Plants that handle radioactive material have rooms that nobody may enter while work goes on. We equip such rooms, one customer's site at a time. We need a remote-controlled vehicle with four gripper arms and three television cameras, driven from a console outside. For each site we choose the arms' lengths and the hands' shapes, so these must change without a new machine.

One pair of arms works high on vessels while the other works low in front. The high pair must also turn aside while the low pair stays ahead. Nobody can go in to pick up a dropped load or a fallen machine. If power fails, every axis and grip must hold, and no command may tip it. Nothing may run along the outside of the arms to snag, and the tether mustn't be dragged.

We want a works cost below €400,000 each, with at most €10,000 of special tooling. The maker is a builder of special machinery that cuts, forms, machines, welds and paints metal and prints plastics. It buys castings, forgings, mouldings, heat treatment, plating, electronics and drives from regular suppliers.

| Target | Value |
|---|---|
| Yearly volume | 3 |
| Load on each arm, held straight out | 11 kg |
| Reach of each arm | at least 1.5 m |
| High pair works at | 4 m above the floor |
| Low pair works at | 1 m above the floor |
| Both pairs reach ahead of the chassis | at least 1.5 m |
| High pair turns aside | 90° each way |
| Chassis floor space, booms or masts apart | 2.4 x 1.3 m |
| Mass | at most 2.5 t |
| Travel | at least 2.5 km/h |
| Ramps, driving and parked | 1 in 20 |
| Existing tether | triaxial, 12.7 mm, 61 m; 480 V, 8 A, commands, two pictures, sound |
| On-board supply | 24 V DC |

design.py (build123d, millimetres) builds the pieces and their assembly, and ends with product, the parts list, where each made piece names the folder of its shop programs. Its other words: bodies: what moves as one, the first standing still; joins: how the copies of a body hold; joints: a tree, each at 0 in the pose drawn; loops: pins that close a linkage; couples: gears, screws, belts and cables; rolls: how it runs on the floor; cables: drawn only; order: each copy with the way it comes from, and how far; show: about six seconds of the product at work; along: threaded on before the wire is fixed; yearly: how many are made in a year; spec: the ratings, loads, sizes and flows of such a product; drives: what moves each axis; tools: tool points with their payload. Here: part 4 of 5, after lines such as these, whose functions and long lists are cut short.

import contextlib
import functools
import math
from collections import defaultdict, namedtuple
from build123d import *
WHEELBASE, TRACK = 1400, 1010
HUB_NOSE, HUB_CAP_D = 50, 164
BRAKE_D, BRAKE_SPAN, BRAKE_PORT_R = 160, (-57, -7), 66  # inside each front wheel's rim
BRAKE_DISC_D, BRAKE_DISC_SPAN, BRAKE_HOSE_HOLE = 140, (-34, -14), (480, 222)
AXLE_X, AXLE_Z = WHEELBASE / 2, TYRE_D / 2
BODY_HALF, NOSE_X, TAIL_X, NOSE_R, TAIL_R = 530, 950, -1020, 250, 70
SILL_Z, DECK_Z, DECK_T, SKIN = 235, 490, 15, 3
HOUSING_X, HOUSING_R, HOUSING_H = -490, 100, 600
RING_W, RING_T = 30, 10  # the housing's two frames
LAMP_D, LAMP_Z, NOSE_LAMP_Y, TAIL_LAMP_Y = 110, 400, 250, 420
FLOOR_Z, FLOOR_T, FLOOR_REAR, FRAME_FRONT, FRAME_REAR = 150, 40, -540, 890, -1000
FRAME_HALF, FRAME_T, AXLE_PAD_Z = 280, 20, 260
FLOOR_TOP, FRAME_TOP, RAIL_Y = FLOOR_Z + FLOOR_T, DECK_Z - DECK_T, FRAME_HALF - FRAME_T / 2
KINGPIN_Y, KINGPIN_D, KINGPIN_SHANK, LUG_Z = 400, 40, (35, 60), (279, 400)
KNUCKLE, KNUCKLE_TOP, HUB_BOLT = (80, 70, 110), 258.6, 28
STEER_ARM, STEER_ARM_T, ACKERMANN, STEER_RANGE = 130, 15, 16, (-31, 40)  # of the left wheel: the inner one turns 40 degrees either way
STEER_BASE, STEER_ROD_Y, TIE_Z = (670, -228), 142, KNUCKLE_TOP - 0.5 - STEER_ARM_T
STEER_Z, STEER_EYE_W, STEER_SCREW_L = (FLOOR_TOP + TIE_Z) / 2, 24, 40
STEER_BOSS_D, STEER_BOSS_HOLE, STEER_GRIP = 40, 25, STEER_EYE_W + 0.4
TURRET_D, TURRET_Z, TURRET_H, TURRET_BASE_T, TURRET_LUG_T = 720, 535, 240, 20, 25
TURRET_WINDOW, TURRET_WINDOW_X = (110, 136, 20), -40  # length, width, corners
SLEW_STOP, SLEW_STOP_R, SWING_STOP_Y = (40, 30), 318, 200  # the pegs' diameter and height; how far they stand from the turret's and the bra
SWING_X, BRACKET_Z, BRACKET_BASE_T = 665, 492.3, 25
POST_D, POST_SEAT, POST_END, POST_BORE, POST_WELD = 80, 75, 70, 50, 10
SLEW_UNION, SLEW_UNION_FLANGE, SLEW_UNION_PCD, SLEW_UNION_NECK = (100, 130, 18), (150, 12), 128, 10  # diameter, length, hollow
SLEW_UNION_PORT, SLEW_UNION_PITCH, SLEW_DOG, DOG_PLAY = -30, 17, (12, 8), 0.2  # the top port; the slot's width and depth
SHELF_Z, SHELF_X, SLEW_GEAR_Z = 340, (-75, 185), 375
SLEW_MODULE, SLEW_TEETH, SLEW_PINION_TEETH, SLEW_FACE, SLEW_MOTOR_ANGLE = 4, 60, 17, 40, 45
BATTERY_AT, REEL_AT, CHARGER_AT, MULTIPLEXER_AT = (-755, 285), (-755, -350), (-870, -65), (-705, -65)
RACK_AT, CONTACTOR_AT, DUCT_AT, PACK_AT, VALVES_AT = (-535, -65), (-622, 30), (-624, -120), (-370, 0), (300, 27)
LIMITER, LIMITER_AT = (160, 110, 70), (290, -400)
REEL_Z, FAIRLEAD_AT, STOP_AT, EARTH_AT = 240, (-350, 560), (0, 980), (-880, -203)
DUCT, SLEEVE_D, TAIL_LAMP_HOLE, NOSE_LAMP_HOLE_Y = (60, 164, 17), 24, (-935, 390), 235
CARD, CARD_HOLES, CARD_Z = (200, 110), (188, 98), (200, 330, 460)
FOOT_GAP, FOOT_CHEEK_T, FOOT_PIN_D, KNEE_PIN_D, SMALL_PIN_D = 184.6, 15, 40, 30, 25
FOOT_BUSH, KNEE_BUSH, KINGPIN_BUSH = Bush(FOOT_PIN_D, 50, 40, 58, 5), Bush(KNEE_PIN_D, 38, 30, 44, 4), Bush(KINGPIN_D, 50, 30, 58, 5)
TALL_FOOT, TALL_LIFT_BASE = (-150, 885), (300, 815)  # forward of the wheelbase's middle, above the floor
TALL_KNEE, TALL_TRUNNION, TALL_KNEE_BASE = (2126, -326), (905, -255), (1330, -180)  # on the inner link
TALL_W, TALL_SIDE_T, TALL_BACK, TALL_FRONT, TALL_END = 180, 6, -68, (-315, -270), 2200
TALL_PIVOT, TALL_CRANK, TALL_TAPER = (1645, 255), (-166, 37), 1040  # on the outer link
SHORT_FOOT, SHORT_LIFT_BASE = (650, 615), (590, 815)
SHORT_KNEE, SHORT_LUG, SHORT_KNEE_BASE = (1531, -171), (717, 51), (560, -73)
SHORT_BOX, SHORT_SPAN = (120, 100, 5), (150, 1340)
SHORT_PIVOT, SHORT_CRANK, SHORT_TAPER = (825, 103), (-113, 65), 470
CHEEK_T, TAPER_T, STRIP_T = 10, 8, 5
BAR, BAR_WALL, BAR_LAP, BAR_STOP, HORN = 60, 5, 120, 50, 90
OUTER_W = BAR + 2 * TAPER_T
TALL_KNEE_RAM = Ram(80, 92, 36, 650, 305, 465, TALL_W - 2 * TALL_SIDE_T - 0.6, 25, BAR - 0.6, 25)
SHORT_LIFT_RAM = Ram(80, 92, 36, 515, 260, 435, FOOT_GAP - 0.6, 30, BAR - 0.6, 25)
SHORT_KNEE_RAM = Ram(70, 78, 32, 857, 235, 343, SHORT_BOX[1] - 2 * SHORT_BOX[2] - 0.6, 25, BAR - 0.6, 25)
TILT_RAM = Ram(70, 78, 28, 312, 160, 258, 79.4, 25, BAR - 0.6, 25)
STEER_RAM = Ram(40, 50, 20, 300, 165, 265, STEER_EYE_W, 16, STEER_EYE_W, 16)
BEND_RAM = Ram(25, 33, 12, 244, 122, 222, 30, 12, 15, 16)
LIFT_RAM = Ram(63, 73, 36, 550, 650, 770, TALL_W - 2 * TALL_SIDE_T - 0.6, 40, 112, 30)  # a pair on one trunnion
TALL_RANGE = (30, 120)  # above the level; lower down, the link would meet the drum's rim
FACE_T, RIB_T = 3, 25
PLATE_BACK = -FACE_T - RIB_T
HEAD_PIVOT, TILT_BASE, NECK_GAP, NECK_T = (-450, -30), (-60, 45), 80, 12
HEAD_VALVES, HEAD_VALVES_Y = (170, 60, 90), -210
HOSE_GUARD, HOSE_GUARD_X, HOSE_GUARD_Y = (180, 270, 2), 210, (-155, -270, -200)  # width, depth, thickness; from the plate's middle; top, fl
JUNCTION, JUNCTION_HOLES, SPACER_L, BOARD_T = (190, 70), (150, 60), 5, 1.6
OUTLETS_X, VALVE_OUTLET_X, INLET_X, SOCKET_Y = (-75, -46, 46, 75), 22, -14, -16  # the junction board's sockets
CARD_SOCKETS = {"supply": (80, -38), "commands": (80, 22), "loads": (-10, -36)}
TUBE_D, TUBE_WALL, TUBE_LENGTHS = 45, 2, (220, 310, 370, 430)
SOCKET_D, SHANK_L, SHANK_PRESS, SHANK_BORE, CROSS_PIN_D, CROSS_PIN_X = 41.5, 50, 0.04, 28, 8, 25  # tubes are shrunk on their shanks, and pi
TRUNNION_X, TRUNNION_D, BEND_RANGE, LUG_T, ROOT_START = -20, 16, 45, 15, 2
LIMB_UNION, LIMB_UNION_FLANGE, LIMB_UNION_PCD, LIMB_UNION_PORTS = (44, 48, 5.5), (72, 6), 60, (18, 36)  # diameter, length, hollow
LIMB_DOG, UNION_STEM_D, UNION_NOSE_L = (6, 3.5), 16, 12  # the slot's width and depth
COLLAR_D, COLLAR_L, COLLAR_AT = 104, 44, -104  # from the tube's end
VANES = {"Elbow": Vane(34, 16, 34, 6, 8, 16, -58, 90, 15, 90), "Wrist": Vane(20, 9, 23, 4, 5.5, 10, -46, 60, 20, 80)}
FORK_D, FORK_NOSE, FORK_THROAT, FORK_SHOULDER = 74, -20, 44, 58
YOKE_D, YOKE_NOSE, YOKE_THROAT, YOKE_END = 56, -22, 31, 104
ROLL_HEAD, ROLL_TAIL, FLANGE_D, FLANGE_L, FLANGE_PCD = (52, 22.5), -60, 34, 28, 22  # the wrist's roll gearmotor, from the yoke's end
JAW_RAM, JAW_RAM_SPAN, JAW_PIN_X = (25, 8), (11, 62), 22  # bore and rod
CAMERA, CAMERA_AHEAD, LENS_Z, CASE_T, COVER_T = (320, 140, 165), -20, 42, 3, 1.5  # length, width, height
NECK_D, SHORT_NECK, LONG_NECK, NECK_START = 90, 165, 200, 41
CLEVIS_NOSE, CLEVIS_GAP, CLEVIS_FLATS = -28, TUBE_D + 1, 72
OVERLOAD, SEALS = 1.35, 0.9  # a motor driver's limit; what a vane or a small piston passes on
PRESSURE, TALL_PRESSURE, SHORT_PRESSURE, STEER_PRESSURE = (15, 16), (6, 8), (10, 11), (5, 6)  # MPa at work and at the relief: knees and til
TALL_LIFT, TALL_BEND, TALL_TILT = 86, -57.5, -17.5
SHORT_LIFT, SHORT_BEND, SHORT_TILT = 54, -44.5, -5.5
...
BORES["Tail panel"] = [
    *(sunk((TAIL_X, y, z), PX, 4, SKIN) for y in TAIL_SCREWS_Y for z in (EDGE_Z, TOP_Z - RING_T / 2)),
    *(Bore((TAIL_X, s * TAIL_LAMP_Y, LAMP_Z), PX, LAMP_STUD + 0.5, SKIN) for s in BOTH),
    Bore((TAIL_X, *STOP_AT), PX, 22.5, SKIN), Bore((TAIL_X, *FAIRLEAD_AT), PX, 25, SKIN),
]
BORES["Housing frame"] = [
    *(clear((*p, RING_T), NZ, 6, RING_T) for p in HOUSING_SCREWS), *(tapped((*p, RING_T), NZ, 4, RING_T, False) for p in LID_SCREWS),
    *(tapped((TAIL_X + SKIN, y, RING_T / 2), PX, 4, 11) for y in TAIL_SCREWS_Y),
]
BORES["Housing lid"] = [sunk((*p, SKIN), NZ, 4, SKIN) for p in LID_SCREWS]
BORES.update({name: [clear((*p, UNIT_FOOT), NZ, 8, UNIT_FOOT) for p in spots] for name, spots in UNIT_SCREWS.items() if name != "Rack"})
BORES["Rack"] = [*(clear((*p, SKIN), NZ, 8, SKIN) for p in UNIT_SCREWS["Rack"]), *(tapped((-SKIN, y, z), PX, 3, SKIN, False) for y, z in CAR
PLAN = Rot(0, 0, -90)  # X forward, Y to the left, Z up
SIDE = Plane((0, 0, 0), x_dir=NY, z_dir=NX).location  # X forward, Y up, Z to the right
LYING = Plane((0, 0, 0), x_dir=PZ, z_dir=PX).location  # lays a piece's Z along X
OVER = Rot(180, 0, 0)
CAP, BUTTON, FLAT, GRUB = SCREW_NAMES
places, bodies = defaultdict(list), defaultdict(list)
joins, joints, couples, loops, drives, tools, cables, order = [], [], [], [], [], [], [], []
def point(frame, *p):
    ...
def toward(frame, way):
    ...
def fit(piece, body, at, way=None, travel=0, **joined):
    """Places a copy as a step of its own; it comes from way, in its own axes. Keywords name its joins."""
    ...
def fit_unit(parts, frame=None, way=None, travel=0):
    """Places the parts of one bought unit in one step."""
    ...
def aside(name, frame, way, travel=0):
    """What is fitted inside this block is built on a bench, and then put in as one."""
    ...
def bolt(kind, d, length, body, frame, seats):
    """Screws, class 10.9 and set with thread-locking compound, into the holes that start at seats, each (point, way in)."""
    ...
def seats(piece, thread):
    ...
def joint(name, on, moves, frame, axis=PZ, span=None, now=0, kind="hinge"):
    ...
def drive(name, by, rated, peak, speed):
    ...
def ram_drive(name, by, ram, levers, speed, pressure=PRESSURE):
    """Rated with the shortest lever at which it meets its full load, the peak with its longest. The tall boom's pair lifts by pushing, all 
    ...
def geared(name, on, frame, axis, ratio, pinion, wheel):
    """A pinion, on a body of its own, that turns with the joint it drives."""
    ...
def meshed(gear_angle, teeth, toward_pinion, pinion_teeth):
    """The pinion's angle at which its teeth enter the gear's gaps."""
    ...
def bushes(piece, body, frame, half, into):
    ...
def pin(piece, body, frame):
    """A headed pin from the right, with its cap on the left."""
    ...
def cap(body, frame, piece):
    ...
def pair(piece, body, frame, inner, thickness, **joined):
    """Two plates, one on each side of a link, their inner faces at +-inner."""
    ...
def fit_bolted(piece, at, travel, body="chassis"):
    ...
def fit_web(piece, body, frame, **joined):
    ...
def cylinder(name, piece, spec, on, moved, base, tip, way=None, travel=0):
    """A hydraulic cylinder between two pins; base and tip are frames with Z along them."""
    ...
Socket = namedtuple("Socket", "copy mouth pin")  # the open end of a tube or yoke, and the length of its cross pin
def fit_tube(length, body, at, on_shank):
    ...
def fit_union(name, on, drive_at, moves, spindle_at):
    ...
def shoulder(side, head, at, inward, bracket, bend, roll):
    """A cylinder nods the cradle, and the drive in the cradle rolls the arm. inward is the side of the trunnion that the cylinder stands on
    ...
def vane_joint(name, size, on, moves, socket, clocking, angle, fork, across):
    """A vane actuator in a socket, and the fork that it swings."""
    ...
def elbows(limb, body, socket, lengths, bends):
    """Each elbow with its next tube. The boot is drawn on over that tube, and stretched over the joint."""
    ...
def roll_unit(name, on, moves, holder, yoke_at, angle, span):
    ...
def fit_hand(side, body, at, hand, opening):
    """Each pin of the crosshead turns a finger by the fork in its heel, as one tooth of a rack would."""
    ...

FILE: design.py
def arm(side, head, at, inward, bracket):
    lengths, (bend, roll), bends, (first, second, twist), hand, opening = ARM_POSES[side]
    shaft, marks = shoulder(side, head, at, inward, bracket, bend, roll)
    yield  # the plate's face goes on over the spindles
    body, spindle = marks["spindle"]
    socket = fit_tube(lengths[0], body, spindle * Pos(SPINDLE_SHOULDER, 0), shaft)
    collar = socket.mouth * Pos(COLLAR_AT, 0)
    fit("Collar", body, collar, PX, 5 - COLLAR_AT)
    bolt(GRUB, 8, 25, body, collar, [radial(COLLAR_L / 2, TUBE_D / 2 + 25, 90)])
    body, socket, hinges = elbows(side, body, socket, lengths[1:], bends)
    wrist, barrel_body, palm_body = f"{side} wrist", f"{side} hand", f"{side} palm"
    holder, link, near = vane_joint(f"{side} wrist swing 1", "Wrist", body, wrist, socket, -90, first, "Yoke", YOKE_D - 2)
    socket = Socket(holder, link * Pos(YOKE_END, 0), YOKE_D - 1)
    holder, link, far = vane_joint(f"{side} wrist swing 2", "Wrist", wrist, barrel_body, socket, 90, second, "Hand yoke", YOKE_D - 2)
    palm_at = roll_unit(f"{side} wrist roll", barrel_body, palm_body, holder, link, twist, None) * Pos(YOKE_END + FLANGE_L, 0)
    fit_hand(side, palm_body, palm_at, hand, opening)
    yield {**marks, "hinges": [*hinges, near, far], "palm": (palm_body, palm_at)}


def stalk(side, head, at):
    lengths, roll, bends, (clocking, tilt, pan), neck_l = STALK_POSES[side]
    root, spindle = f"{side} stalk root", at * Rot(roll, 0, 0)
    motor = fit_unit([("Stalk gearmotor", head, at), ("Stalk output", root, spindle)], at, NX, 20)
    bolt(CAP, 6, 20, head, at, seats("Stalk gearmotor", 6))
    shaft = fit("Stalk spindle", root, spindle, PX, 30)
    bolt(CAP, 5, 16, root, spindle, seats("Stalk spindle", 5))
    fit_union("Stalk union", head, at, root, spindle)
    joint(f"{side} stalk roll", head, root, at, PX, (-170, 170), roll)
    drive(f"{side} stalk roll", motor, 100, 100 * OVERLOAD, 10)
    yield  # the plate's face goes on over the spindles
    socket = fit_tube(lengths[0], root, spindle * Pos(ROOT_START, 0), shaft)
    body, socket, hinges = elbows(f"{side} stalk", root, socket, lengths[1:], bends)
    neck_body, camera = f"{side} camera neck", f"{side} camera"
    clevis, link, last = vane_joint(f"{side} camera tilt", "Wrist", body, neck_body, socket, clocking, tilt, "Camera clevis", CLEVIS_FLATS)
    neck = roll_unit(f"{side} camera pan", neck_body, camera, clevis, link, pan, (pan - 170, pan + 170))
    sleeve = "Long neck" if neck_l == LONG_NECK else "Short neck"
    fit(sleeve, camera, neck, PX, 100)
    bolt(CAP, 4, 12, camera, neck, seats(sleeve, 4))
    case = neck * Plane((neck_l, 0, 0), x_dir=NY, z_dir=PX).location * Pos(CAMERA_AHEAD, 0)
    fit("Camera base", camera, case, PZ, 10)
    fit("Grommet", camera, case * Pos(-CAMERA_AHEAD, 0), PZ, 8)
    bolt(BUTTON, 5, 10, camera, case, seats("Camera base", 5))
    fit("Vidicon", camera, case, PZ, CAMERA[2])
    bolt(BUTTON, 6, 12, camera, case, seats("Camera base", 6))
    fit_unit([(piece, camera, case * Pos(VIDICON_FRONT, 0, LENS_Z)) for piece in ("Lens", "Lens glass")], case, PX, 20)
    fit("Camera cover", camera, case, PZ, CAMERA[2] + 5)
    bolt(BUTTON, 3, 5, camera, case, seats("Camera cover", 3))
    yield {"root": (head, at), "spindle": (root, spindle), "hinges": [*hinges, last], "neck": (camera, neck), "neck length": neck_l}


def fit_board(piece, body, frame):
    for hole in BORES[piece]:
        fit("Spacer", body, frame * Pos(*hole.at[:2]), PZ, 8)
    fit(piece, body, frame * Pos(0, 0, SPACER_L), PZ, 10)
    bolt(CAP, 3, 12 if piece == "Junction board" else 10, body, frame * Pos(0, 0, SPACER_L), BORES[piece])


def head(name, link, pivot, tilt, stalk_sides):
    """A head plate with its limbs, on the tip of an outer link."""
    low = name.lower()
    body, (_, arms, stalks, junction) = f"{low} head", HEADS[name]
    at = pivot * Rot(0, 0, tilt) * Pos(-HEAD_PIVOT[0], -HEAD_PIVOT[1])
    back, base, horn = at * Pos(PLATE_BACK, 0) * Rot(0, 90, 0), at * Pos(*TILT_BASE), pivot * Pos(0, HORN)
    by, line = cylinder(f"{low} tilt", "Tilt", TILT_RAM, body, link, base, horn, NX, 60)
    fit("Horn pin", link, horn * Pos(0, 0, -OUTER_W / 2), PZ, 80, press=[f"Horn-{len(places['Horn']) - k}" for k in (0, 1)])
    shoulders = [(at * Pos(TRUNNION_X, y, z), -1 if z > 0 else 1) for z, y in arms]
    with aside(body, line, NX, 480):
        frame = fit(f"{name} ribs", body, back)
        floor = fit("Neck web", body, at * Pos(NECK_WEB[0], NECK_WEB[2]) * Rot(-90, 0, 0), NX, 20, weld=frame)
        pair("Neck cheek", body, at, NECK_GAP / 2, NECK_T, weld=[frame, floor])
        lugs = [(fit(piece, body, lug, NX, 30, weld=frame), lug, way) for s, inward in shoulders for piece, way in (("Shoulder bracket", inward), ("Shoulder lug", -inward))
                for lug in [s * Pos(0, 0, way * (LUG_INNER + LUG_T / 2) - LUG_T / 2)]]
        for copy, lug, way in lugs:
            fit("Trunnion bush", body, lug, [(0, 0, -20 * way), (60, 0, 0)], press=copy)
    pin("Head pin", body, pivot)
    pin("Head pin", body, base)
    joint(f"{low} tilt", link, body, pivot, PZ, (-60, 60), tilt)
    ram_drive(f"{low} tilt", by, TILT_RAM, (39, 90), 8)
    board_at = back * Pos(-junction[0], junction[1]) * Rot(0, 180, 0)
    fit_board("Junction board", body, board_at)
    fit("Junction cover", body, board_at, PZ, 45)
    bolt(BUTTON, 4, 12, body, board_at, BORES["Junction cover"])
    fit_bolted("Head valves", back * Pos(0, HEAD_VALVES_Y) * Rot(0, 180, 0), 20, body)
    for s in BOTH:
        guard_at = back * Pos(s * HOSE_GUARD_X, arms[0][1]) * Rot(0, 180, 0)
        fit("Hose guard", body, guard_at, PZ, 20)
        bolt(BUTTON, 4, 12, body, guard_at, BORES["Hose guard"])
    builders = [stalk(side, body, at * Pos(0, y, z)) for side, (z, y) in zip(stalk_sides, stalks)]
    builders += [arm(f"{low} {side}", body, *mount, bracket) for side, mount, (bracket, *_) in zip(("right", "left"), shoulders, lugs[::2])]
    for builder in builders:
        next(builder)
    fit(f"{name} face", body, back * Pos(0, 0, RIB_T), PZ, 65)
    bolt(FLAT, 3, 10, body, back * Pos(0, 0, RIB_T), BORES[f"{name} face"])
    limbs = [next(builder) for builder in builders]
    return {"name": low, "body": body, "at": at, "board": board_at, "pivot": pivot, "ram": line, "stalks": limbs[:len(stalks)], "arms": limbs[len(stalks):]}


# ---------------------------------------------------------------- booms
def outer_link(name, inner, link_at, knee_at, pivot, crank, taper_end, ram_base, spec):
    low = name.lower()
    body, base, tip = f"{low} outer link", link_at * Pos(*ram_base), knee_at * Pos(*crank)
    pivot_at = knee_at * Pos(*pivot)
    with aside(body, link_at, PX, 1050):
        bar = fit(f"{name} bar", body, knee_at * Pos(taper_end - BAR_LAP, pivot[1]))
        near = fit(f"{name} taper", body, knee_at * Pos(0, 0, BAR / 2), PZ, 20, weld=bar)
        strips = [fit_web(piece, body, knee_at, weld=near) for piece in WEBS if piece.startswith(name) and piece.endswith("strip")]
        far = fit(f"{name} taper", body, knee_at * Pos(0, 0, -OUTER_W / 2), NZ, 20, weld=[bar, *strips])
        boss = fit(f"{name} knee boss", body, knee_at, PZ, 130, weld=[near, far])
        horns = pair("Horn", body, pivot_at, BAR / 2, TAPER_T, weld=bar)
        tip_boss = fit("Head boss", body, pivot_at, PZ, 85, weld=horns)
        bushes("Knee bush", body, knee_at, BOSS_HALF[f"{name} knee boss"], boss)
        bushes("Head bush", body, pivot_at, BOSS_HALF["Head boss"], tip_boss)
        by, line = cylinder(f"{low} knee", f"{name} knee", spec, inner, body, base, tip, NX, 60)
        pin("Lug pin", body, tip)
    pin(f"{name} knee pin", inner, knee_at)
    return body, pivot_at, by, line

def tall_boom(turret):
    body, foot_at = "tall inner link", SIDE * Pos(*TALL_FOOT)
    link_at = foot_at * Rot(0, 0, TALL_LIFT)
    base, trunnion = SIDE * Pos(*TALL_LIFT_BASE), link_at * Pos(*TALL_TRUNNION)
    drum_at = PLAN * Pos(0, 0, TURRET_Z)
    with aside("turret cover", PLAN, PZ, 430):
        drum = fit("Turret drum", turret, drum_at)
        fit("Turret top", turret, PLAN * Pos(0, 0, TURRET_TOP - TURRET_TOP_T), PZ, 10, weld=drum)
    bolt(FLAT, 4, 12, turret, drum_at, DRUM_SCREWS)
    fit("Turret trim", turret, PLAN * Pos(TURRET_WINDOW_X, 0, TURRET_TOP - TURRET_TOP_T), PZ, 10)
    by, lift = cylinder("tall lift", "Lift", LIFT_RAM, body, turret, trunnion, base, NX, 300)
    pin("Rod pin", turret, base)
    with aside(body, lift, NX, 1250):
        near = fit("Tall side", body, link_at * Pos(0, 0, TALL_W / 2 - TALL_SIDE_T))
        webs = [fit_web(piece, body, link_at, weld=near) for piece in TALL_WEBS]
        far = fit("Tall side", body, link_at * Pos(0, 0, -TALL_W / 2), NZ, 20, weld=webs)
        boss = fit("Foot boss", body, link_at, PZ, 190, weld=[near, far])
        joins.extend([cheek, side, "weld"] for cheek, side in zip(pair("Tall cheek", body, link_at, TALL_W / 2, CHEEK_T), (near, far)))
        bushes("Foot bush", body, link_at, BOSS_HALF["Foot boss"], boss)
    pin("Foot pin", turret, foot_at)
    for side in (trunnion, trunnion * OVER):
        fit("Trunnion pin", body, side * Pos(0, 0, TALL_W / 2), PZ, 20)
        bolt(FLAT, 6, 12, body, side * Pos(0, 0, TALL_W / 2), BORES["Trunnion pin"])
    joint("tall lift", turret, body, foot_at, PZ, TALL_RANGE, TALL_LIFT)
    ram_drive("tall lift", by, LIFT_RAM, (304, 455), 4, TALL_PRESSURE)
    knee_at = link_at * Pos(*TALL_KNEE) * Rot(0, 0, TALL_BEND)
    outer, pivot_at, by, knee = outer_link("Tall", body, link_at, knee_at, TALL_PIVOT, TALL_CRANK, TALL_TAPER, TALL_KNEE_BASE, TALL_KNEE_RAM)
    pin("Tall anchor pin", body, link_at * Pos(*TALL_KNEE_BASE))
    joint("tall knee", body, outer, knee_at, PZ, (-80, 40))
    ram_drive("tall knee", by, TALL_KNEE_RAM, (74, 170), 5)
    return {"link": link_at, "knee": knee_at, "lift ram": lift, "knee ram": knee, "head": head("Upper", outer, pivot_at, TALL_TILT, ["upper"])}


def short_boom(bracket):
    body, foot_at = "short inner link", SIDE * Pos(*SHORT_FOOT)
    link_at = foot_at * Rot(0, 0, SHORT_LIFT)
    with aside(body, link_at, PX, 320):
        box = fit("Short box", body, link_at * Pos(0, SHORT_MIDDLE))
        feet = pair("Foot cheek", body, link_at, SHORT_BOX[1] / 2, CHEEK_T, weld=box)
        boss = fit("Foot boss", body, link_at, PZ, 160, weld=feet)
        pair("Short cheek", body, link_at, SHORT_BOX[1] / 2, CHEEK_T, weld=box)
        pair("Lift lug", body, link_at, BAR / 2, TAPER_T, weld=box)
        bushes("Foot bush", body, link_at, BOSS_HALF["Foot boss"], boss)
    pin("Foot pin", bracket, foot_at)
    base, lug = SIDE * Pos(*SHORT_LIFT_BASE), link_at * Pos(*SHORT_LUG)
    by, lift = cylinder("short lift", "Short lift", SHORT_LIFT_RAM, bracket, body, base, lug, PY, 120)
    pin("Lift pin", bracket, base)
    pin("Lug pin", body, lug)
    joint("short lift", bracket, body, foot_at, PZ, (-48, 32))
    ram_drive("short lift", by, SHORT_LIFT_RAM, (187, 209), 4, SHORT_PRESSURE)
    knee_at = link_at * Pos(*SHORT_KNEE) * Rot(0, 0, SHORT_BEND)
    outer, pivot_at, by, knee = outer_link("Short", body, link_at, knee_at, SHORT_PIVOT, SHORT_CRANK, SHORT_TAPER, SHORT_KNEE_BASE, SHORT_KNEE_RAM)
    pin("Short anchor pin", body, link_at * Pos(*SHORT_KNEE_BASE))
    joint("short knee", body, outer, knee_at, PZ, (-75, 45))
    ram_drive("short knee", by, SHORT_KNEE_RAM, (62, 130), 5)
    return {"link": link_at, "knee": knee_at, "lift ram": lift, "knee ram": knee, "head": head("Lower", outer, pivot_at, SHORT_TILT, ["lower right", "lower left"])}


# ---------------------------------------------------------------- vehicle
def wheel(name, on, at):
    with aside(name, at, PZ, 130):
        rim = fit("Wheel", name, at)
        band, _ = fit_unit([("Steel band", name, at), ("Tyre", name, at)], at, NZ, 125)
        joins.append([band, rim, "press"])
    bolt(CAP, 12, 30, name, at, seats("Wheel", 12))
    fit("Hub cap", name, at * Pos(0, 0, HUB_NOSE), PZ, 15)
    bolt(FLAT, 10, 30, name, at * Pos(0, 0, HUB_NOSE), BORES["Hub cap"])
    joint(name, on, name, at * Pos(0, 0, HUB_FOOT + 20), PZ if "left" in name else NZ)


def wheel_frame(x, s):
    return PLAN * Pos(x, s * TRACK / 2, AXLE_Z) * Rot(-s * 90, 0, 0)


def running_gear():
    body, sides = "chassis", (("left", 1), ("right", -1))
    floor = fit("Floor plate", body, PLAN * Pos(0, 0, FLOOR_Z))
    fit("Steering boss", body, PLAN * Pos(*STEER_BASE, FLOOR_TOP), PZ, 20, weld=floor)
    rail_frames = [SIDE * Pos(0, 0, s * RAIL_Y - FRAME_T / 2) for s in (-1, 1)]
    rails = [fit("Rail", body, at, PY, 30, weld=floor) for at in rail_frames]
    front_at = PLAN * Pos(FRAME_FRONT, 0, FLOOR_TOP) * Rot(0, -90, 0)
    fit("Front plate", body, front_at, PX, 30, weld=[floor, *rails])
    fit("Rear plate", body, PLAN * Pos(FRAME_REAR + FRAME_T + 10, 0, AXLE_PAD_Z + 40) * Rot(0, -90, 0), PZ, 40, weld=rails)
    lugs = [(fit("Kingpin lug", body, at, PY, 20, weld=rail), at, z) for rail, (_, s) in zip(rails, sides) for z in LUG_Z
            for at in [PLAN * Pos(AXLE_X, s * KINGPIN_Y, z) * Rot(0, 0, 90 - 90 * s)]]
    for rail, (lower, at, _), (upper, *_) in zip(rails, lugs[::2], lugs[1::2]):
        web_at = at * Plane((-FRAME_T / 2, FRAME_HALF - KINGPIN_Y, (LUG_Z[1] - LUG_Z[0] + FRAME_T) / 2), x_dir=PY, z_dir=PX).location
        fit("Kingpin web", body, web_at, PZ, 60, weld=[rail, lower, upper])
    for at in [*(front_at * Pos(*p) for p in NOSE_LAMP_HOLES), *(at * Pos(*p) for p in (TAIL_LAMP_HOLE, BRAKE_HOSE_HOLE) for at in rail_frames)]:
        fit("Cable sleeve", body, at, PZ, 25)
    for lug, at, z in lugs:
        fit("Kingpin bush", body, at if z == LUG_Z[0] else at * Pos(0, 0, FRAME_T) * OVER, NZ, KINGPIN_BUSH.length, press=lug)
    for side, s in sides:
        knuckle, axis, hub = f"{side} knuckle", PLAN * Pos(AXLE_X, s * KINGPIN_Y), wheel_frame(AXLE_X, s)
        block_at = axis * Rot(0, 0, 90 - 90 * s)
        with aside(knuckle, PLAN, NZ, 160):
            block = fit("Knuckle block", knuckle, block_at)
            lever = fit("Steering arm", knuckle, axis * Pos(0, 0, KNUCKLE_TOP) * Rot(0, 0, s * ACKERMANN), PZ, 10, weld=block)
            fit("Kingpin", knuckle, axis, PZ, 80, press=[block, lever])
            fit_unit([("Hub carrier", knuckle, hub), ("Hub flange", f"front {side} wheel", hub)], hub, PZ, 10)
            bolt(CAP, 10, 80, knuckle, block_at, seats("Knuckle block", 10))
        cap(knuckle, axis * Pos(0, 0, KINGPIN_TOP), "Large cap")
        joint("steering" if s > 0 else knuckle, body, knuckle, axis * Pos(0, 0, LUG_Z[0]), PZ, STEER_RANGE if s > 0 else None)
    base, tip = PLAN * Pos(*STEER_BASE, STEER_Z), PLAN * Pos(TIE_X, STEER_ROD_Y, STEER_Z)
    by, steer = cylinder("steering", "Steering", STEER_RAM, body, "tie rod", base, tip, PZ, 300)
    fit("Shoulder screw 16x40", body, base * Pos(0, 0, STEER_GRIP / 2), PZ, 65)
    with aside("tie rod", PLAN, PY, 700):
        tie = fit("Tie rod", "tie rod", PLAN * Pos(TIE_X, 0, TIE_Z))
        fit("Steering boss", "tie rod", PLAN * Pos(TIE_X, STEER_ROD_Y, TIE_Z) * OVER, PZ, 20, weld=tie)
    for side, s in sides:
        fit("Shoulder screw 16x16", f"{side} knuckle", PLAN * Pos(TIE_X, s * TIE_Y, KNUCKLE_TOP - 16) * OVER, PZ, 35)
    fit("Shoulder screw 16x40", "tie rod", tip * OVER * Pos(0, 0, STEER_GRIP / 2), PZ, 115)
    joint("tie rod", "left knuckle", "tie rod", PLAN * Pos(TIE_X, TIE_Y, TIE_Z + 5))
    loops.append({"between": ["tie rod", "right knuckle"], "at": point(PLAN, TIE_X, -TIE_Y, TIE_Z + 5), "axis": list(PZ)})
    ram_drive("steering", by, STEER_RAM, (85, 124), 15, STEER_PRESSURE)
    axle = PLAN * Pos(-AXLE_X, 0, AXLE_Z)
    case, *shafts = fit_unit([("Transaxle", body, axle), *(("Axle shaft", f"rear {side} wheel", wheel_frame(-AXLE_X, s)) for side, s in sides)], PLAN, NZ, 250)
    bolt(CAP, 10, 40, body, axle, seats("Transaxle", 10))
    for (side, s), shaft in zip(sides, shafts):
        wheel(f"rear {side} wheel", body, wheel_frame(-AXLE_X, s))
        drive(f"rear {side} wheel", (case, shaft), 240, 480, 255)
        drives[-1]["with"] = f"rear {dict(left='right', right='left')[side]} wheel"  # one motor and a differential
    fit_bolted("Valve bank", PLAN * Pos(*VALVES_AT, FLOOR_TOP), 300)
    fit_bolted("Load limiter", PLAN * Pos(*LIMITER_AT, FLOOR_TOP), 300)
    for name, x in (("slew", 0), ("swing", SWING_X)):
        shelf_at = PLAN * Pos(x, 0, SHELF_Z)
        with aside(f"{name} shelf", PLAN, PZ, 150):
            shelf = fit("Shelf", body, shelf_at)
            if name == "slew":
                fit("Post bush 70", body, shelf_at, PZ, 25, press=shelf)
        bolt(CAP, 10, 35, body, shelf_at, [((dx, s * FRAME_HALF, FRAME_T / 2), (0, -s, 0)) for dx in SHELF_SCREWS for s in BOTH])
    for side, s in sides:
        wheel(f"front {side} wheel", f"{side} knuckle", wheel_frame(AXLE_X, s))
    return steer


def deck():
    body, deck_at, ring_at, swing_at = "chassis", PLAN * Pos(0, 0, FRAME_TOP), PLAN * Pos(0, 0, DECK_Z), PLAN * Pos(SWING_X, 0)
    with aside("deck", PLAN, PZ, 150):
        floor = fit("Deck plate", body, deck_at)
        for stop_at in (ring_at * Pos(-SLEW_STOP_R, 0), ring_at * Pos(SWING_X, SWING_STOP_Y)):
            fit("Slew stop", body, stop_at, PZ, 20, weld=floor)
        swing_ring_at = swing_at * Pos(0, 0, FRAME_TOP)
        fit_unit([("Swing outer ring", body, swing_ring_at), ("Swing inner ring", "nose bracket", swing_ring_at)], PLAN, NZ, 10)
        bolt(FLAT, 12, 35, body, deck_at, seats("Deck plate", 12))
        fit_unit([("Slew outer ring", body, ring_at), ("Slew inner ring", "turret", ring_at)], PLAN, PZ, 10)
        bolt(CAP, 12, 40, body, ring_at, BORES["Slew outer ring"])
        with aside("turret", PLAN, PZ, 210):
            base = fit("Turret base", "turret", PLAN * Pos(0, 0, TURRET_Z))
            turret_post = fit("Turret post", "turret", PLAN, NZ, 20, weld=base)
            pair("Turret cheek", "turret", SIDE, FOOT_GAP / 2, FOOT_CHEEK_T, weld=base)
            fit("Turret lug", "turret", SIDE * Pos(0, 0, -TURRET_LUG_T / 2), PY, 20, weld=base)
            fit("Slew stop", "turret", PLAN * Pos(SLEW_STOP_R, 0, TURRET_Z) * OVER, PZ, 20, weld=base)
        bolt(CAP, 12, 40, "turret", PLAN * Pos(0, 0, TURRET_Z), seats("Turret base", 12))
        with aside("nose bracket", PLAN, PZ, 170):
            base = fit("Nose base", "nose bracket", swing_at * Pos(0, 0, BRACKET_Z))
            kingpost = fit("Kingpost", "nose bracket", swing_at, NZ, 20, weld=base)
            back = fit("Nose back", "nose bracket", PLAN * Pos(BRACKET_SPAN[0] + CHEEK_T + 8, 0, BRACKET_FLOOR) * Rot(0, -90, 0), PX, 20, weld=base)
            pair("Nose cheek", "nose bracket", SIDE, FOOT_GAP / 2, FOOT_CHEEK_T, weld=[base, back])
        bolt(CAP, 12, 60, "nose bracket", swing_ring_at, BORES["Swing inner ring"])
        axes = []
        for name, moves, at, shaft, span in (("slew", "turret", PLAN, turret_post, 170), ("swing", "nose bracket", swing_at, kingpost, 45)):
            fit("Slew key", moves, at * Plane((POST_SEAT / 2 - SLEW_KEY_DEPTH, 0, SLEW_GEAR_Z + SLEW_FACE / 2), x_dir=PZ, z_dir=PX).location, PZ, 15)
            gear = fit("Slew gear", moves, at * Pos(0, 0, SLEW_GEAR_Z), NZ, 130, press=shaft)
            fit("Post ring", moves, at * Pos(0, 0, SLEW_GEAR_Z - POST_GROOVE[0] + 0.05), NZ, 90)
            joint(name, body, moves, at * Pos(0, 0, DECK_Z), PZ, (-span, span))
            axes.append((name, at * Pos(*SLEW_MOTOR_AT, SHELF_Z), gear))
    bolt(FLAT, 10, 30, body, deck_at, seats("Deck plate", 10))
    fit("Duct trim", body, deck_at * Pos(*DUCT_AT), PZ, 20)
    fit("Earth stud", body, ring_at * Pos(*EARTH_AT), PZ, 15)
    return axes

def from_below(axes):
    """What is fitted, and changed, from under the vehicle."""
    body, tray_at, union_at = "chassis", PLAN * Pos(0, 0, FLOOR_Z - TRAY_T), PLAN * Pos(0, 0, SHELF_Z)
    fit_unit([("Slew union", body, union_at), ("Slew union rotor", "turret", union_at)], PLAN, NZ, 210)
    bolt(CAP, 8, 30, body, union_at, BORES["Slew union"])
    for name, seat, gear in axes:
        spin = seat * Rot(0, 0, meshed(0, SLEW_TEETH, SLEW_MOTOR_ANGLE, SLEW_PINION_TEETH))
        with aside(f"{name} drive", PLAN, NZ, 330):
            motor = fit_unit([("Slew gearmotor", body, seat), ("Slew shaft", f"{name} pinion", spin)])
            pinion = fit("Slew pinion", f"{name} pinion", spin * Pos(0, 0, SLEW_GEAR_Z - SHELF_Z), PZ, 45, press=motor[1])
        bolt(CAP, 10, 120, body, seat, BORES["Slew gearmotor"])
        geared(name, body, seat, PZ, -SLEW_TEETH / SLEW_PINION_TEETH, pinion, gear)
        drive(name, motor, 1000, 1600, 5)
    with aside("power pack", PLAN, NZ, PACK[2] + 10):
        fit("Pack tray", body, tray_at)
        fit_bolted("Power pack", PLAN * Pos(*PACK_AT, FLOOR_Z), 30)
    bolt(FLAT, 10, 35, body, tray_at, seats("Pack tray", 10))


CARDS = [PLAN * Plane((RACK_AT[0] - SKIN, RACK_AT[1], DECK_Z + z), x_dir=NY, z_dir=NX).location for z in CARD_Z]


def on_panel(piece, nut_piece, frame, glass=False):
    fit_unit([(piece, "chassis", frame), *[(f"{piece} glass", "chassis", frame)] * glass], frame, PZ, 55)
    fit(nut_piece, "chassis", frame * Pos(0, 0, -SKIN) * OVER, PZ, 55)


def bodywork():
    body, top = "chassis", PLAN * Pos(0, 0, DECK_Z)
    for piece, z in (("Right skirt", BODY_HALF - SKIN), ("Left skirt", -BODY_HALF)):
        fit(piece, body, SIDE * Pos(0, 0, z), (0, 0, math.copysign(1, z)), 60)
        bolt(FLAT, 4, 12, body, SIDE * Pos(0, 0, z), BORES[piece])
    with aside("nose", PLAN, PX, 300):
        fit("Nose panel", body, PLAN)
        for s in BOTH:
            on_panel("Lamp", "Lamp nut", PLAN * Pos(NOSE_X, s * NOSE_LAMP_Y, LAMP_Z) * LYING, True)
    bolt(FLAT, 4, 12, body, PLAN, seats("Nose panel", 4))
    upper = PLAN * Pos(0, 0, TOP_Z - RING_T)
    with aside("housing", PLAN, PZ, 20):
        wall = fit("Housing", body, PLAN)
        for at in (top, upper):
            fit("Housing frame", body, at, NX, 450, weld=wall)
    bolt(CAP, 6, 20, body, top, seats("Housing frame", 6))
    at = {name: top * Pos(*spot) for name, spot in UNITS_AT.items()}
    with aside("relay rack", PLAN, PZ, HOUSING_H + 10):
        fit("Rack", body, at["Rack"])
        for card in CARDS:
            fit_board("Relay card", body, card)
    bolt(CAP, 8, 16, body, at["Rack"], seats("Rack", 8))
    for piece in ("Contactor", "Multiplexer", "Charger", "Battery"):
        fit_bolted(piece, at[piece], HOUSING_H + 10)
    drum_at = at["Reel stand"] * Pos(0, 0, REEL_Z) * Rot(-90, 0, 0)
    reel = fit_unit([("Reel stand", body, at["Reel stand"]), ("Reel drum", "reel", drum_at)], PLAN, PZ, HOUSING_H + 10)
    bolt(CAP, 8, 20, body, at["Reel stand"], seats("Reel stand", 8))
    joint("reel", body, "reel", drum_at)
    drive("reel", reel, 8, 16, 640)
    with aside("tail", PLAN, NX, 110):
        fit("Tail panel", body, PLAN)
        outward = lambda y, z: PLAN * Plane((TAIL_X, y, z), x_dir=PY, z_dir=NX).location
        for s in BOTH:
            on_panel("Lamp", "Lamp nut", outward(s * TAIL_LAMP_Y, LAMP_Z), True)
        on_panel("Stop button", "Button nut", outward(*STOP_AT))
        on_panel("Fairlead", "Fairlead nut", outward(*FAIRLEAD_AT))
    bolt(FLAT, 4, 12, body, PLAN, seats("Tail panel", 4))
    fit("Housing lid", body, PLAN * Pos(0, 0, TOP_Z), PZ, 10)
    bolt(FLAT, 4, 12, body, PLAN * Pos(0, 0, TOP_Z), BORES["Housing lid"])


steering_ram = running_gear()
slew_axes = deck()
from_below(slew_axes)
tall, short = tall_boom("turret"), short_boom("nose bracket")
bodywork()


# ---------------------------------------------------------------- cables and hoses
CORD, HOSE, RED_LEAD, EARTH_LEAD = "black rubber", "dark grey rubber", "red rubber", "green rubber"
LIMB_CABLE, STALK_CABLE, LIMB_HOSE, TRUNK, HOSE_D, BRAKE_HOSE = 4, 4.8, 5, 14, 10, 8
DRUM_LOOP, DRUM_LOOP_R, TRUNK_OUTSIDE = (-75, 690), 65, 20  # centre and radius of the tall boom's slack loop, and how much further out the trunk lies
SHOULDER_LOOP = (ROLL_BACK - 105, -50, 110)  # the belly of a shoulder's hoses: along the roll axis, up, and toward the plate's middle
LINES = ((LIMB_HOSE, HOSE, -5), (LIMB_CABLE, CORD, 0), (LIMB_HOSE, HOSE, 5))  # pressure, cable and return, side by side along a limb
STALK_LINES = (LINES[0], (STALK_CABLE, CORD, 0), LINES[2])


def via(body, frame, *rows):
    """Places along a cable: each x, y, z in the frame, and its heading where that matters."""
    return [(body, Vector(point(frame, *row[:3])), Vector(toward(frame, row[3])) if len(row) > 3 else None) for row in rows]


def lay(d, *stretches, finish=CORD):
    stations, through = [s for stretch in stretches for s in stretch], []
    for k, (body, at, heading) in enumerate(stations):
        chords = [(b[1] - a[1]).normalized() for a, b in zip(stations[max(k - 1, 0):k + 1], stations[max(k - 1, 0) + 1:k + 2])]
        heading = sum(chords, Vector()).normalized() if heading is None else heading
        through.append([body, [round(v, 2) for v in at], [round(v, 4) for v in heading]])
    cables.append({"d": d, "finish": finish, "through": through})


def wire_limb(limb, lines, starts):
    """Each line runs from one rotor's outlet arm to the next unit's tail, and so stays within one link. In a yoke, it is a transfer tube or a plug that engages as that unit is pressed in.
    Beyond the last vane, the oil is that of the jaws."""
    for (d, finish, z), start in zip(lines, starts):
        for vane, on, axis, moves, link in limb["hinges"]:
            if start:
                lay(d, start, via(on, axis, (vane.shoulder - vane.tail, 9, z, PX)), finish=finish)
            if vane is VANES["Elbow"]:
                start = via(moves, link, (outlet_face(vane), 9.5, z, PX), (FORK_SHOULDER + SHANK_L, 9.5, z, PX))
            else:
                start = None
                if finish == CORD or "palm" in limb:
                    lay(d, via(moves, link, (outlet_face(vane), 0, z, PX), (YOKE_END + ROLL_TAIL, 0, z, PX)), finish=finish)


def through_union(name, fixed, turning, z, source, side):
    """The start of a line along a limb. The cable, at z = 0, runs on through the union's hollow; a hose ends at its port on that side of the case, and another begins at the rotor's nose."""
    union, (d, length, _) = UNIONS[name], LIMB_UNION
    nose = via(*turning, (union.end + UNION_NOSE_L, 0, z, PX))
    if not z:
        return source + via(*fixed, (union.back - length - 12, 0, 0, PX)) + nose
    lay(LIMB_HOSE, source, via(*fixed, (union.back - LIMB_UNION_PORTS[z > 0], 0, side * d / 2, (0, 0, -side))), finish=HOSE)
    return nose


def wire_head(head):
    body, at, board = head["body"], head["at"], head["board"]
    outlet = lambda x: via(body, board, (x, SOCKET_Y, PLUG_Z, PZ), (x, SOCKET_Y, JUNCTION_COVER_H + 8, PZ))
    port = lambda s, height, k: via(body, at, (PLATE_BACK - height, HEAD_VALVES_Y + 12 * k, s * HEAD_VALVES[0] / 2, (0, 0, s)))
    past_pin = lambda limb, shoulder_x, z: via(*limb["spindle"], (shoulder_x + CROSS_PIN_X - 10, 9.5, z, PX), (shoulder_x + SHANK_L, 9.5, z, PX))
    for limb, x in zip(head["arms"], OUTLETS_X[1:3][::-1]):
        cradle, s, starts = limb["cradle"], -limb["inward"], []
        lay(LIMB_CABLE, outlet(x), via(body, at, (-190, 200, s * 210)), via(*cradle, (ROLL_BACK - 45, 80, 0), (ROLL_BACK, 45, 0, PX)))
        for d, finish, z in LINES:
            if finish == CORD:
                source = via(*cradle, (ROLL_BACK, -40, 0, NX), (ROLL_BACK - 60, -40, 0, NX), (ROLL_BACK - 80, -20, 0, PY))
            else:
                along, up, inboard = SHOULDER_LOOP
                source = port(s, 75, math.copysign(1, z)) + via(*cradle, (along - 2 * z, up, -s * (inboard - 2 * z), (-0.3, 1, s)))
            starts.append(through_union("Shoulder union", cradle, limb["spindle"], z, source, -s) + past_pin(limb, SPINDLE_SHOULDER, z))
        wire_limb(limb, LINES, starts)
        for k in BOTH:
            lay(LIMB_HOSE, port(s, 30, k), via(body, at, (-60 + 6 * k, -130, s * 135, PY)), via(*limb["ram"], (60 + 12 * k, 0, -s * BEND_RAM.outside / 2, (0, 0, s))), finish=HOSE)
            lay(LIMB_HOSE, via(*limb["palm"], (0, 0, 2.7 * k, PX), (JAW_RAM_SPAN[0], 0, 2.7 * k, PX)), finish=HOSE)
    for limb, x, s in zip(head["stalks"], OUTLETS_X[::-3] if len(head["stalks"]) > 1 else OUTLETS_X, BOTH[-len(head["stalks"]):]):
        plug, starts = (PLATE_BACK - 45, WORM_Y), []
        lay(STALK_CABLE, outlet(x), via(*limb["root"], (PLATE_BACK - 90, WORM_Y, -105), (*plug, -105, PX)))
        for d, finish, z in STALK_LINES:
            if finish == CORD:
                source = via(*limb["root"], (*plug, -75, NX), (-130, WORM_Y, -50, (-1, 0, 0.6)), (-160, 22, -12, (0, -1, 0.6)))
            else:
                source = port(s, 55, math.copysign(1, z)) + via(body, at, (-140, -130, s * 115 + z, PY), (-150, 90, s * 115 + z, PY))
            starts.append(through_union("Stalk union", limb["root"], limb["spindle"], z, source, -s if len(head["stalks"]) > 1 else s) + past_pin(limb, ROOT_START, z))
        wire_limb(limb, STALK_LINES, starts)
        lay(STALK_CABLE, via(*limb["neck"], (NECK_SEAT, 0, 0, PX), (limb["neck length"] + LENS_Z - 28, 0, 0, PX)))
    for k, s in enumerate(BOTH):
        lay(LIMB_HOSE, port(s, 55, 0), via(body, at, (-150, -150, s * 95, PY), (-165, -48, s * 60, (0, 0.4, -s)), (-160, -40, s * 30, (0, 0.3, -s))),
            via(f"{head['name']} tilt barrel", head["ram"], (75 + 22 * k, TILT_RAM.outside / 2, 0, NY)), finish=HOSE)
    lay(LIMB_CABLE, outlet(VALVE_OUTLET_X), via(body, at, (-130, 120, 95, NY), (-120, -150, 75, NY), (PLATE_BACK - 70, HEAD_VALVES_Y + HEAD_VALVES[1] / 2, 70, NY)))


def through_post(body, x, lane, top):
    """Up the bore of a post; lane is forward of its axis and to the right."""
    return via(body, SIDE, (x + lane[0], SHELF_Z + SLEW_UNION_NECK, lane[1], PY), (x + lane[0], top + 5, lane[1], PY))


def to_slew_union(x, y, z):
    """From the valve bank, under the slew motor and round to a port on the nearer side; the outermost hose takes the highest."""
    side, rank = math.copysign(1, y), int(abs(y) // (VALVE_PITCH / 2))
    port_z, out = SHELF_Z + SLEW_UNION_PORT - SLEW_UNION_PITCH * (2 * (2 - rank) + (side > 0)), 96 + 12 * rank
    return via("chassis", PLAN, (x, y, z, NX), (60, side * out, z, NX), *[(8, side * (out + 4), (z + port_z) / 2, (-0.4, -0.2 * side, 1))] * (rank == 2), (0, side * SLEW_UNION[0] / 2, port_z, (0, -side, 0)))


def to_head(name, boom, pivot, taper, z):
    """Over the knee's boss, along the bar, and under the head's pivot."""
    body, tip = f"{name} outer link", boom["knee"] * Pos(*pivot)
    return via(body, boom["knee"], (-25, 58, z, (1, 0.5, 0)), (taper - BAR_LAP - 15, pivot[1], z, PX)) + via(
        body, tip, (-130, 0, z, PX), (-46, -13, z, (1, -0.6, 0))) + via(boom["head"]["body"], boom["head"]["at"], (HEAD_PIVOT[0] + 45, HEAD_PIVOT[1] - 30, z, (1, 0.25, 0)))


def ram_port(name, line, ram, k, z):
    """A port in the valve at a barrel's foot, on its underside."""
    return via(f"{name} barrel", line, (ram.barrel - GLAND_L - ram.stroke - PISTON_L + 5 + 22 * k, -ram.outside / 2, z, PY))

def wire_booms():
    ring_of = {name: [polar(16, s * a) for s in BOTH] for name, a in (("lift", 30), ("knee", 90), ("head", 150))}
    valves_back, valves_front, hose_z = VALVES_AT[0] - VALVES[0] / 2, VALVES_AT[0] + VALVES[0] / 2, FLOOR_TOP + 25
    tall_link = lambda *rows: via("tall inner link", tall["link"], *rows)
    short_link = lambda *rows: via("short inner link", short["link"], *rows)

    def up_tall(lane, z):
        """A slack loop in the drum pays out what the lift takes; the hoses spread in it, and the trunk crosses behind them. Above it, all are clipped to the link's back web from its lower end on."""
        (x, y), r = DRUM_LOOP, DRUM_LOOP_R
        if any(lane):
            loop = (x, y - r + lane[0], (lane[1] + z) / 2, NX), (x - r + lane[0], y, z, PY)
        else:
            loop = (x, y - r, 0, NX), (x - r - TRUNK_OUTSIDE, y, TRUNK / 2, (0, 1, 0.25))
        return through_post("turret", 0, lane, TURRET_FLOOR) + via("turret", SIDE, *loop, (x, y + r + 5, z, (1, 0.3, 0))) + tall_link((200, -105, z, PX), (700, -105, z, PX))

    def past_tall_knee(side, z):
        return tall_link((1350, -105, side, PX), (1680, -245, side, PX), (1930, -255, z, PX)) + to_head("tall", tall, TALL_PIVOT, TALL_TAPER, z)

    def up_short(lane, y, z):
        return through_post("nose bracket", SWING_X, lane, BRACKET_FLOOR - 10) + short_link((SHORT_SPAN[0] + 10, SHORT_MIDDLE + y / 2, z, PX))

    def past_short_knee(y, side, z):
        return short_link((480, SHORT_MIDDLE + y, side, PX), (960, SHORT_MIDDLE + y, side, PX), (SHORT_SPAN[1] + 10, SHORT_MIDDLE - 36, z, PX)) + to_head("short", short, SHORT_PIVOT, SHORT_TAPER, z)

    def to_valves(boom, z):
        """Under the neck's web, to the head's manifold."""
        return via(boom["head"]["body"], boom["head"]["at"], (NECK_WEB[0] - 12, NECK_WEB[2] - 18, z, (1, -1, 0)), (-190, -150, z, (1, -0.1, 0)), (PLATE_BACK - 60, HEAD_VALVES_Y + HEAD_VALVES[1] / 2, z, NY))

    for k, s in enumerate(BOTH):
        for (use, lanes), y in zip(ring_of.items(), (0, VALVE_PITCH, -VALVE_PITCH)):
            lane = lanes[k]
            lay(HOSE_D, to_slew_union(valves_back, y - s * 12, hose_z), finish=HOSE)
            route = {
                "lift": up_tall(lane, s * 14) + via("tall lift barrel", tall["lift ram"], (0, -42, s * 14, PY)),
                "knee": up_tall(lane, s * 28) + tall_link((1330, -100, s * 28, PX)) + via("tall knee barrel", tall["knee ram"], (120 + 22 * k, TALL_KNEE_RAM.outside / 2, 0, (1, -1, 0))),
                "head": up_tall(lane, -46 - 12 * k) + past_tall_knee(-58 - 12 * k, -8 - 11 * k) + to_valves(tall, -8 - 11 * k),
            }[use]
            lay(HOSE_D, route, finish=HOSE)
        for (use, lanes), y in zip(zip(("head", "knee", "lift"), ring_of.values()), (-2 * VALVE_PITCH, 2 * VALVE_PITCH, 3 * VALVE_PITCH)):
            lane = lanes[k]
            start = via("chassis", PLAN, (valves_front, y - s * 12, hose_z + 30, PX), (470, y * 0.6 - s * 9, 282)) + via("nose bracket", PLAN, (SWING_X + lane[0] - 55, -lane[1], 280 - lane[0] / 2, PX))
            route = {
                "lift": through_post("nose bracket", SWING_X, lane, BRACKET_FLOOR - 10) + via("nose bracket", SIDE, (575, 610, s * 14, PY), (650, 740, s * 14, (1, 0.8, 0))) + ram_port("short lift", short["lift ram"], SHORT_LIFT_RAM, k, 0),
                "knee": up_short(lane, 0, s * 12) + short_link((SHORT_KNEE_BASE[0] - 50, SHORT_MIDDLE + 36, s * 30, PX)) + via("short knee barrel", short["knee ram"], (36, 25, s * 20, (1, -0.3, -0.3 * s))),
                "head": up_short(lane, -42, -38 + 11 * k) + past_short_knee(-43, -38 + 11 * k, -19 + 11 * k) + to_valves(short, -19 + 11 * k),
            }[use]
            lay(HOSE_D, start, route, finish=HOSE)
        lay(HOSE_D, via("chassis", PLAN, (valves_front, -3 * VALVE_PITCH - s * 12, STEER_Z, PX)), via("steering barrel", steering_ram, (62 + 25 * k, STEER_RAM.outside / 2, 0, NY)), finish=HOSE)
        lay(HOSE_D + 4, via("chassis", PLAN, (PACK_AT[0] + PACK[0] / 2, -150 + s * 15, hose_z, PX), (valves_back, -150 + s * 15, hose_z, PX)), finish=HOSE)

    def to_inlet(head, z):
        return via(head["body"], head["at"], (-270, -45, z, PX), (-200, -35, 46, (0.8, 0.1, 1)), (-190, 70, 130, (0, 1, 0.2))) + via(head["body"], head["board"], (INLET_X, SOCKET_Y, JUNCTION_COVER_H + 12, NZ), (INLET_X, SOCKET_Y, PLUG_Z, NZ))

    union_foot = SHELF_Z - SLEW_UNION[1]
    tall_trunk = from_multiplexer(-92) + via("chassis", PLAN, (-520, -60, TRAY_Z, PX), (-260, -20, TRAY_Z, PX), (-150, 0, 350, (0.4, 0, -1)),
                                             (-100, 0, union_foot, NZ), (-50, 0, union_foot - 48, PX), (0, 0, union_foot, PZ)) + up_tall((0, 0), 50)[1:]
    short_trunk = from_multiplexer(-110) + via("chassis", PLAN, (-520, -150, TRAY_Z, PX), (330, -150, TRAY_Z, PX), (490, -60, 345), (SWING_X - 55, 0, 280, PX)) + up_short((0, 0), -40, 35)
    lay(TRUNK, tall_trunk, past_tall_knee(62, 10), to_inlet(tall["head"], 10))
    lay(TRUNK, short_trunk, past_short_knee(-40, 35, 12), to_inlet(short["head"], 12))
    # the leads of the stroke potentiometers lie in the trunks' sleeves, and leave them at each cylinder
    lay(LIMB_CABLE, tall_trunk, via("tall lift barrel", tall["lift ram"], (0, -42, 34, PY)))
    lay(LIMB_CABLE, tall_trunk, past_tall_knee(62, 10)[:1], via("tall knee barrel", tall["knee ram"], (175, TALL_KNEE_RAM.outside / 2, 0, (1, -1, 0))))
    lay(LIMB_CABLE, short_trunk[:-1], via("nose bracket", SIDE, (575, 610, 0, PY), (650, 740, 0, (1, 0.8, 0))), ram_port("short lift", short["lift ram"], SHORT_LIFT_RAM, 2, 0))
    lay(LIMB_CABLE, short_trunk, short_link((SHORT_KNEE_BASE[0] - 50, SHORT_MIDDLE + 36, 0, PX)), via("short knee barrel", short["knee ram"], (36, 30, 0, (1, -0.3, 0))))


TRAY_Z, PLUG_Z = 435, SPACER_L + BOARD_T + 14  # where cables run under the deck; where they leave a board's plug


def down_duct(y):
    return via("chassis", PLAN, (DUCT_AT[0], y, DECK_Z - 3, (0.15, 0, -1)))


def before_rack(y):
    return via("chassis", PLAN, (DUCT_AT[0] + 12, y + 70, DECK_Z + CARD_Z[2] - 120, (0, -0.3, -1)), (DUCT_AT[0] + 6, y + 12, DECK_Z + 140, (0, -0.15, -1)))


def from_multiplexer(y):
    return via("chassis", PLAN, (MULTIPLEXER_AT[0] + MULTIPLEXER[0] / 2, y, DECK_Z + 45, (1, 0, -0.4))) + down_duct(y)


def card_socket(k, use, way=PZ, beside=0):
    x, y = CARD_SOCKETS[use]
    return via("chassis", CARDS[k], (x + beside, y, PLUG_Z, way))


def wire_vehicle():
    on = lambda *rows: via("chassis", PLAN, *rows)
    reel_z, posts_z, charger_z = DECK_Z + REEL_Z, DECK_Z + BATTERY[2] + 14, DECK_Z + CHARGER[2]
    plug_top, switch_side = DECK_Z + MULTIPLEXER[2] + 16, CONTACTOR_AT[1] - CONTACTOR[1] / 2
    lay(12.7, on((REEL_AT[0], FAIRLEAD_AT[0], reel_z - 186, NX), (TAIL_X + 30, *FAIRLEAD_AT, NX), (TAIL_X - 16, *FAIRLEAD_AT, NX)))
    lay(10, on((REEL_AT[0] - 15, REEL_AT[1] + 130, reel_z + 37, PZ), (-810, -190, 835), (-850, -160, charger_z, NZ)))
    lay(8, on((REEL_AT[0] + 15, REEL_AT[1] + 130, reel_z + 37, PZ), (-728, -195, 885), (MULTIPLEXER_AT[0], MULTIPLEXER_AT[1] - 90, plug_top, NZ)))
    for s, finish in ((1, RED_LEAD), (-1, CORD)):
        post_x, post_y = BATTERY_AT[0] + s * 140, BATTERY_AT[1] - 155
        lay(10, on((CHARGER_AT[0] + s * 40, 30, charger_z, PZ), (post_x - s * 70, 85, posts_z - 10), (post_x - s * 9, post_y, posts_z, (s, 0, 0))), finish=finish)
        lay(14, on((post_x, post_y - 9, posts_z, NY), *[(-790, 50, 925)] * (s < 0), (CONTACTOR_AT[0] + s * 14, 55, 780, NZ), (CONTACTOR_AT[0] + s * 14, CONTACTOR_AT[1] + 12, DECK_Z + CONTACTOR[2] + 16, NZ)), finish=finish)
    lay(18, on((CONTACTOR_AT[0] + 12, switch_side, DECK_Z + 56, NY), (CONTACTOR_AT[0] + 12, -62, DECK_Z - 6, NZ), (-565, 0, 395), (PACK_AT[0] - 70, 140, FLOOR_Z + 105, (1, 0, -0.5))))
    lay(18, on((CONTACTOR_AT[0] - 12, switch_side, DECK_Z + 56, NY), (CONTACTOR_AT[0] - 12, -62, DECK_Z - 6, NZ), (-AXLE_X - 25, 20, AXLE_Z + 140, NX)))
    lay(18, on((CONTACTOR_AT[0], CONTACTOR_AT[1] - 15, DECK_Z + CONTACTOR[2], PZ), (MULTIPLEXER_AT[0] + MULTIPLEXER[0] / 2, 5, DECK_Z + 190, (-1, 0, 1))))
    lay(7, on((CONTACTOR_AT[0] - 10, CONTACTOR_AT[1] + CONTACTOR[1] / 2, DECK_Z + 55, PY), (-668, 92, DECK_Z + 55, NX), (MULTIPLEXER_AT[0], MULTIPLEXER_AT[1] + MULTIPLEXER[1] / 2, DECK_Z + 55, NY)))
    lay(5, on((REEL_AT[0] - 40, REEL_AT[1] + 130, reel_z, NX), (-835, -212, DECK_Z + 100, NZ), (EARTH_AT[0] + 4, EARTH_AT[1], DECK_Z + 9, NX)), finish=EARTH_LEAD)
    lay(5, on((EARTH_AT[0] - 4, EARTH_AT[1], DECK_Z + 9, NX), (EARTH_AT[0] - 45, EARTH_AT[1] - 5, DECK_Z + 55, PZ), (EARTH_AT[0] - 45, CHARGER_AT[1] - CHARGER[1] / 2, DECK_Z + 110, (0, 1, 0.6))), finish=EARTH_LEAD)
    stop_terminals = lambda s: on((TAIL_X + 50, STOP_AT[0] + s * 4, STOP_AT[1], PX))
    lay(6, stop_terminals(-1), on((-680, -20, STOP_AT[1] - 10)), card_socket(2, "loads", NZ, -35))
    lay(6, stop_terminals(1), on((-690, 8, STOP_AT[1] - 40), (-600, 5, 780, NZ), (CONTACTOR_AT[0] + 16, CONTACTOR_AT[1] - 15, DECK_Z + CONTACTOR[2], NZ)))
    for k, z in enumerate(CARD_Z):
        for use, d, y in (("supply", 8, -54 + 36 * k), ("commands", 7, -18 + 36 * k)):
            x, up = CARD_SOCKETS[use]
            start = (MULTIPLEXER_AT[0] + MULTIPLEXER[0] / 2, RACK_AT[1] - x, DECK_Z + z + up, PX) if z + up < MULTIPLEXER[2] - 10 else (MULTIPLEXER_AT[0], MULTIPLEXER_AT[1] + y, plug_top, PZ)
            lay(d, on(start), card_socket(k, use, NZ))
    for k, y in enumerate((-126, -138)):
        lay(10, card_socket(k, "loads"), down_duct(y), on((-520, y - 42, TRAY_Z, PX), (200, y - 42, TRAY_Z, PX), (VALVES_AT[0], VALVE_PITCH * (-2 - k), FLOOR_TOP + 120, NZ)))
    limiter_top = FLOOR_TOP + LIMITER[2]
    lay(8, from_multiplexer(-77), on((-520, -218, TRAY_Z, PX), (120, -218, TRAY_Z, PX), (260, -RAIL_Y, 350, NY), (LIMITER_AT[0] - 30, LIMITER_AT[1], limiter_top, NZ)))
    lay(8, on((LIMITER_AT[0] + 30, LIMITER_AT[1], limiter_top, PZ), (320, -RAIL_Y, 360, PY), (VALVES_AT[0] + 20, -3 * VALVE_PITCH - 10, FLOOR_TOP + 120, NZ)))
    lay(6, on((LIMITER_AT[0] - 60, LIMITER_AT[1], limiter_top, PZ), (225, -RAIL_Y, 335, PY), (110, -224, TRAY_Z - 16, NX), (-500, -224, TRAY_Z - 16, NX), (-650, -60, 330), (-AXLE_X - 25, -10, AXLE_Z + 140, NX)))
    for side, s in (("left", 1), ("right", -1)):
        # each brake hose passes under its kingpin, so that steering only bends it
        (x, z), y, port_z = BRAKE_HOSE_HOLE, VALVES_AT[1] + (VALVE_COUNT - 1) * VALVE_PITCH / 2 + s * 12, AXLE_Z - BRAKE_PORT_R
        crossing = [(425, 140, FLOOR_TOP + 6, NY), (440, -185, FLOOR_TOP + 6, (0.2, -1, 0))] if s < 0 else [(x - 32, y, z, PX)]
        lay(BRAKE_HOSE, on((VALVES_AT[0] + VALVES[0] / 2, y, FLOOR_TOP + 20, PX), *crossing, (x, s * RAIL_Y, z, (0, s, 0)), (x + 35, s * 308, z - 18, (1, 0, -0.6)), (AXLE_X - 60, s * 320, port_z + 6, (1, s * 0.4, -0.2))),
            via(f"{side} knuckle", PLAN, (AXLE_X, s * KINGPIN_Y, port_z, (0, s, 0)), (AXLE_X, s * (TRACK / 2 + BRAKE_SPAN[0]), port_z, (0, s, 0))), finish=HOSE)
    for (_, seat, _), y, x in zip(slew_axes, (-150, -161), (0, SWING_X)):
        lay(9, from_multiplexer(y), on((-520, y - 44, TRAY_Z, PX), (x - 240, y - 44, TRAY_Z, PX), (x - 60, -222, 295, PX)), via("chassis", seat, (20, -270, -55, PY)))
    for k, s in enumerate(BOTH):
        y, tail_y = -171 - 7 * k, -185 - 7 * k
        crossing = [(-565, -100, TRAY_Z + 20, PY), (-560, 170, TRAY_Z + 10)] * (s > 0)
        lay(6, card_socket(2, "loads", PZ, 10 * k), before_rack(y), down_duct(y), on(*crossing, (-480, s * NOSE_LAMP_HOLE_Y, TRAY_Z, PX), (700, s * NOSE_LAMP_HOLE_Y, LAMP_Z, PX),
                                                                   (FRAME_FRONT - 5, s * NOSE_LAMP_HOLE_Y + s * 2, LAMP_Z, PX), (NOSE_X - 20, s * NOSE_LAMP_Y, LAMP_Z, PX)))
        lay(6, card_socket(2, "loads", PZ, 20 + 10 * k), before_rack(tail_y), down_duct(tail_y), on((-720, tail_y, 452, NX), (-880, -170, 448), (TAIL_LAMP_HOLE[0], s * 110 - 110 * (s < 0) * 1.05, TAIL_LAMP_HOLE[1] + 8),
                                                                            (TAIL_LAMP_HOLE[0], s * (FRAME_HALF + 10), TAIL_LAMP_HOLE[1], (0, s, 0)), (TAIL_X + 20, s * TAIL_LAMP_Y, LAMP_Z, NX)))


wire_vehicle()
wire_booms()
for boom in (tall, short):
    wire_head(boom["head"])


# ---------------------------------------------------------------- materials and bought parts
WHITE, PALE, GREY, DARK, BLACK = "#eeeae6 paint", "#d2d0d2 paint", "#8e8a92 paint", "#4c4850 paint", "#242226 paint"
MADE = {
    "Floor plate": ("mild steel S235", BLACK),
    "Rail": ("mild steel S235", BLACK),
    "Front plate": ("mild steel S235", BLACK),
    "Rear plate": ("mild steel S235", BLACK),
    "Kingpin lug": ("mild steel S235", BLACK),
    "Kingpin web": ("mild steel S235", BLACK),
    "Knuckle block": ("structural steel S355", BLACK),
    "Steering arm": ("structural steel S355", BLACK),
    "Kingpin": ("alloy steel 42CrMo4", "steel"),
    "Large cap": ("steel C45", "blackened steel"),
    "Tie rod": ("structural steel S355", BLACK),
    "Wheel": ("mild steel S235", BLACK),
    "Hub cap": ("aluminium 6061-T6", WHITE),
    "Shelf": ("mild steel S235", BLACK),
    "Deck plate": ("mild steel S235", WHITE),
    "Turret base": ("mild steel S235", WHITE),
    "Turret post": ("structural steel S355", "steel"),
    "Turret cheek": ("structural steel S355", WHITE),
    "Nose base": ("structural steel S355", WHITE),
    "Kingpost": ("structural steel S355", "steel"),
    "Nose back": ("mild steel S235", WHITE),
    "Nose cheek": ("structural steel S355", WHITE),
    "Slew gear": ("alloy steel 42CrMo4", "steel"),
    "Slew pinion": ("alloy steel 42CrMo4", "steel"),
    "Pack tray": ("mild steel S235", BLACK),
    "Lift pin": ("alloy steel 42CrMo4", "blackened steel"),
    "Small cap": ("steel C45", "blackened steel"),
    "Tall side": ("structural steel S355", WHITE),
    "Tall back web": ("structural steel S355", WHITE),
    "Tall front web": ("structural steel S355", WHITE),
    "Foot boss": ("structural steel S355", WHITE),
    "Tall cheek": ("structural steel S355", WHITE),
    "Foot pin": ("alloy steel 42CrMo4", "blackened steel"),
    "Trunnion pin": ("alloy steel 42CrMo4", WHITE),
    "Turret drum": ("mild steel S235", WHITE),
    "Turret top": ("mild steel S235", WHITE),
    "Tall bar": ("structural steel S355", WHITE),
    "Tall taper": ("structural steel S355", WHITE),
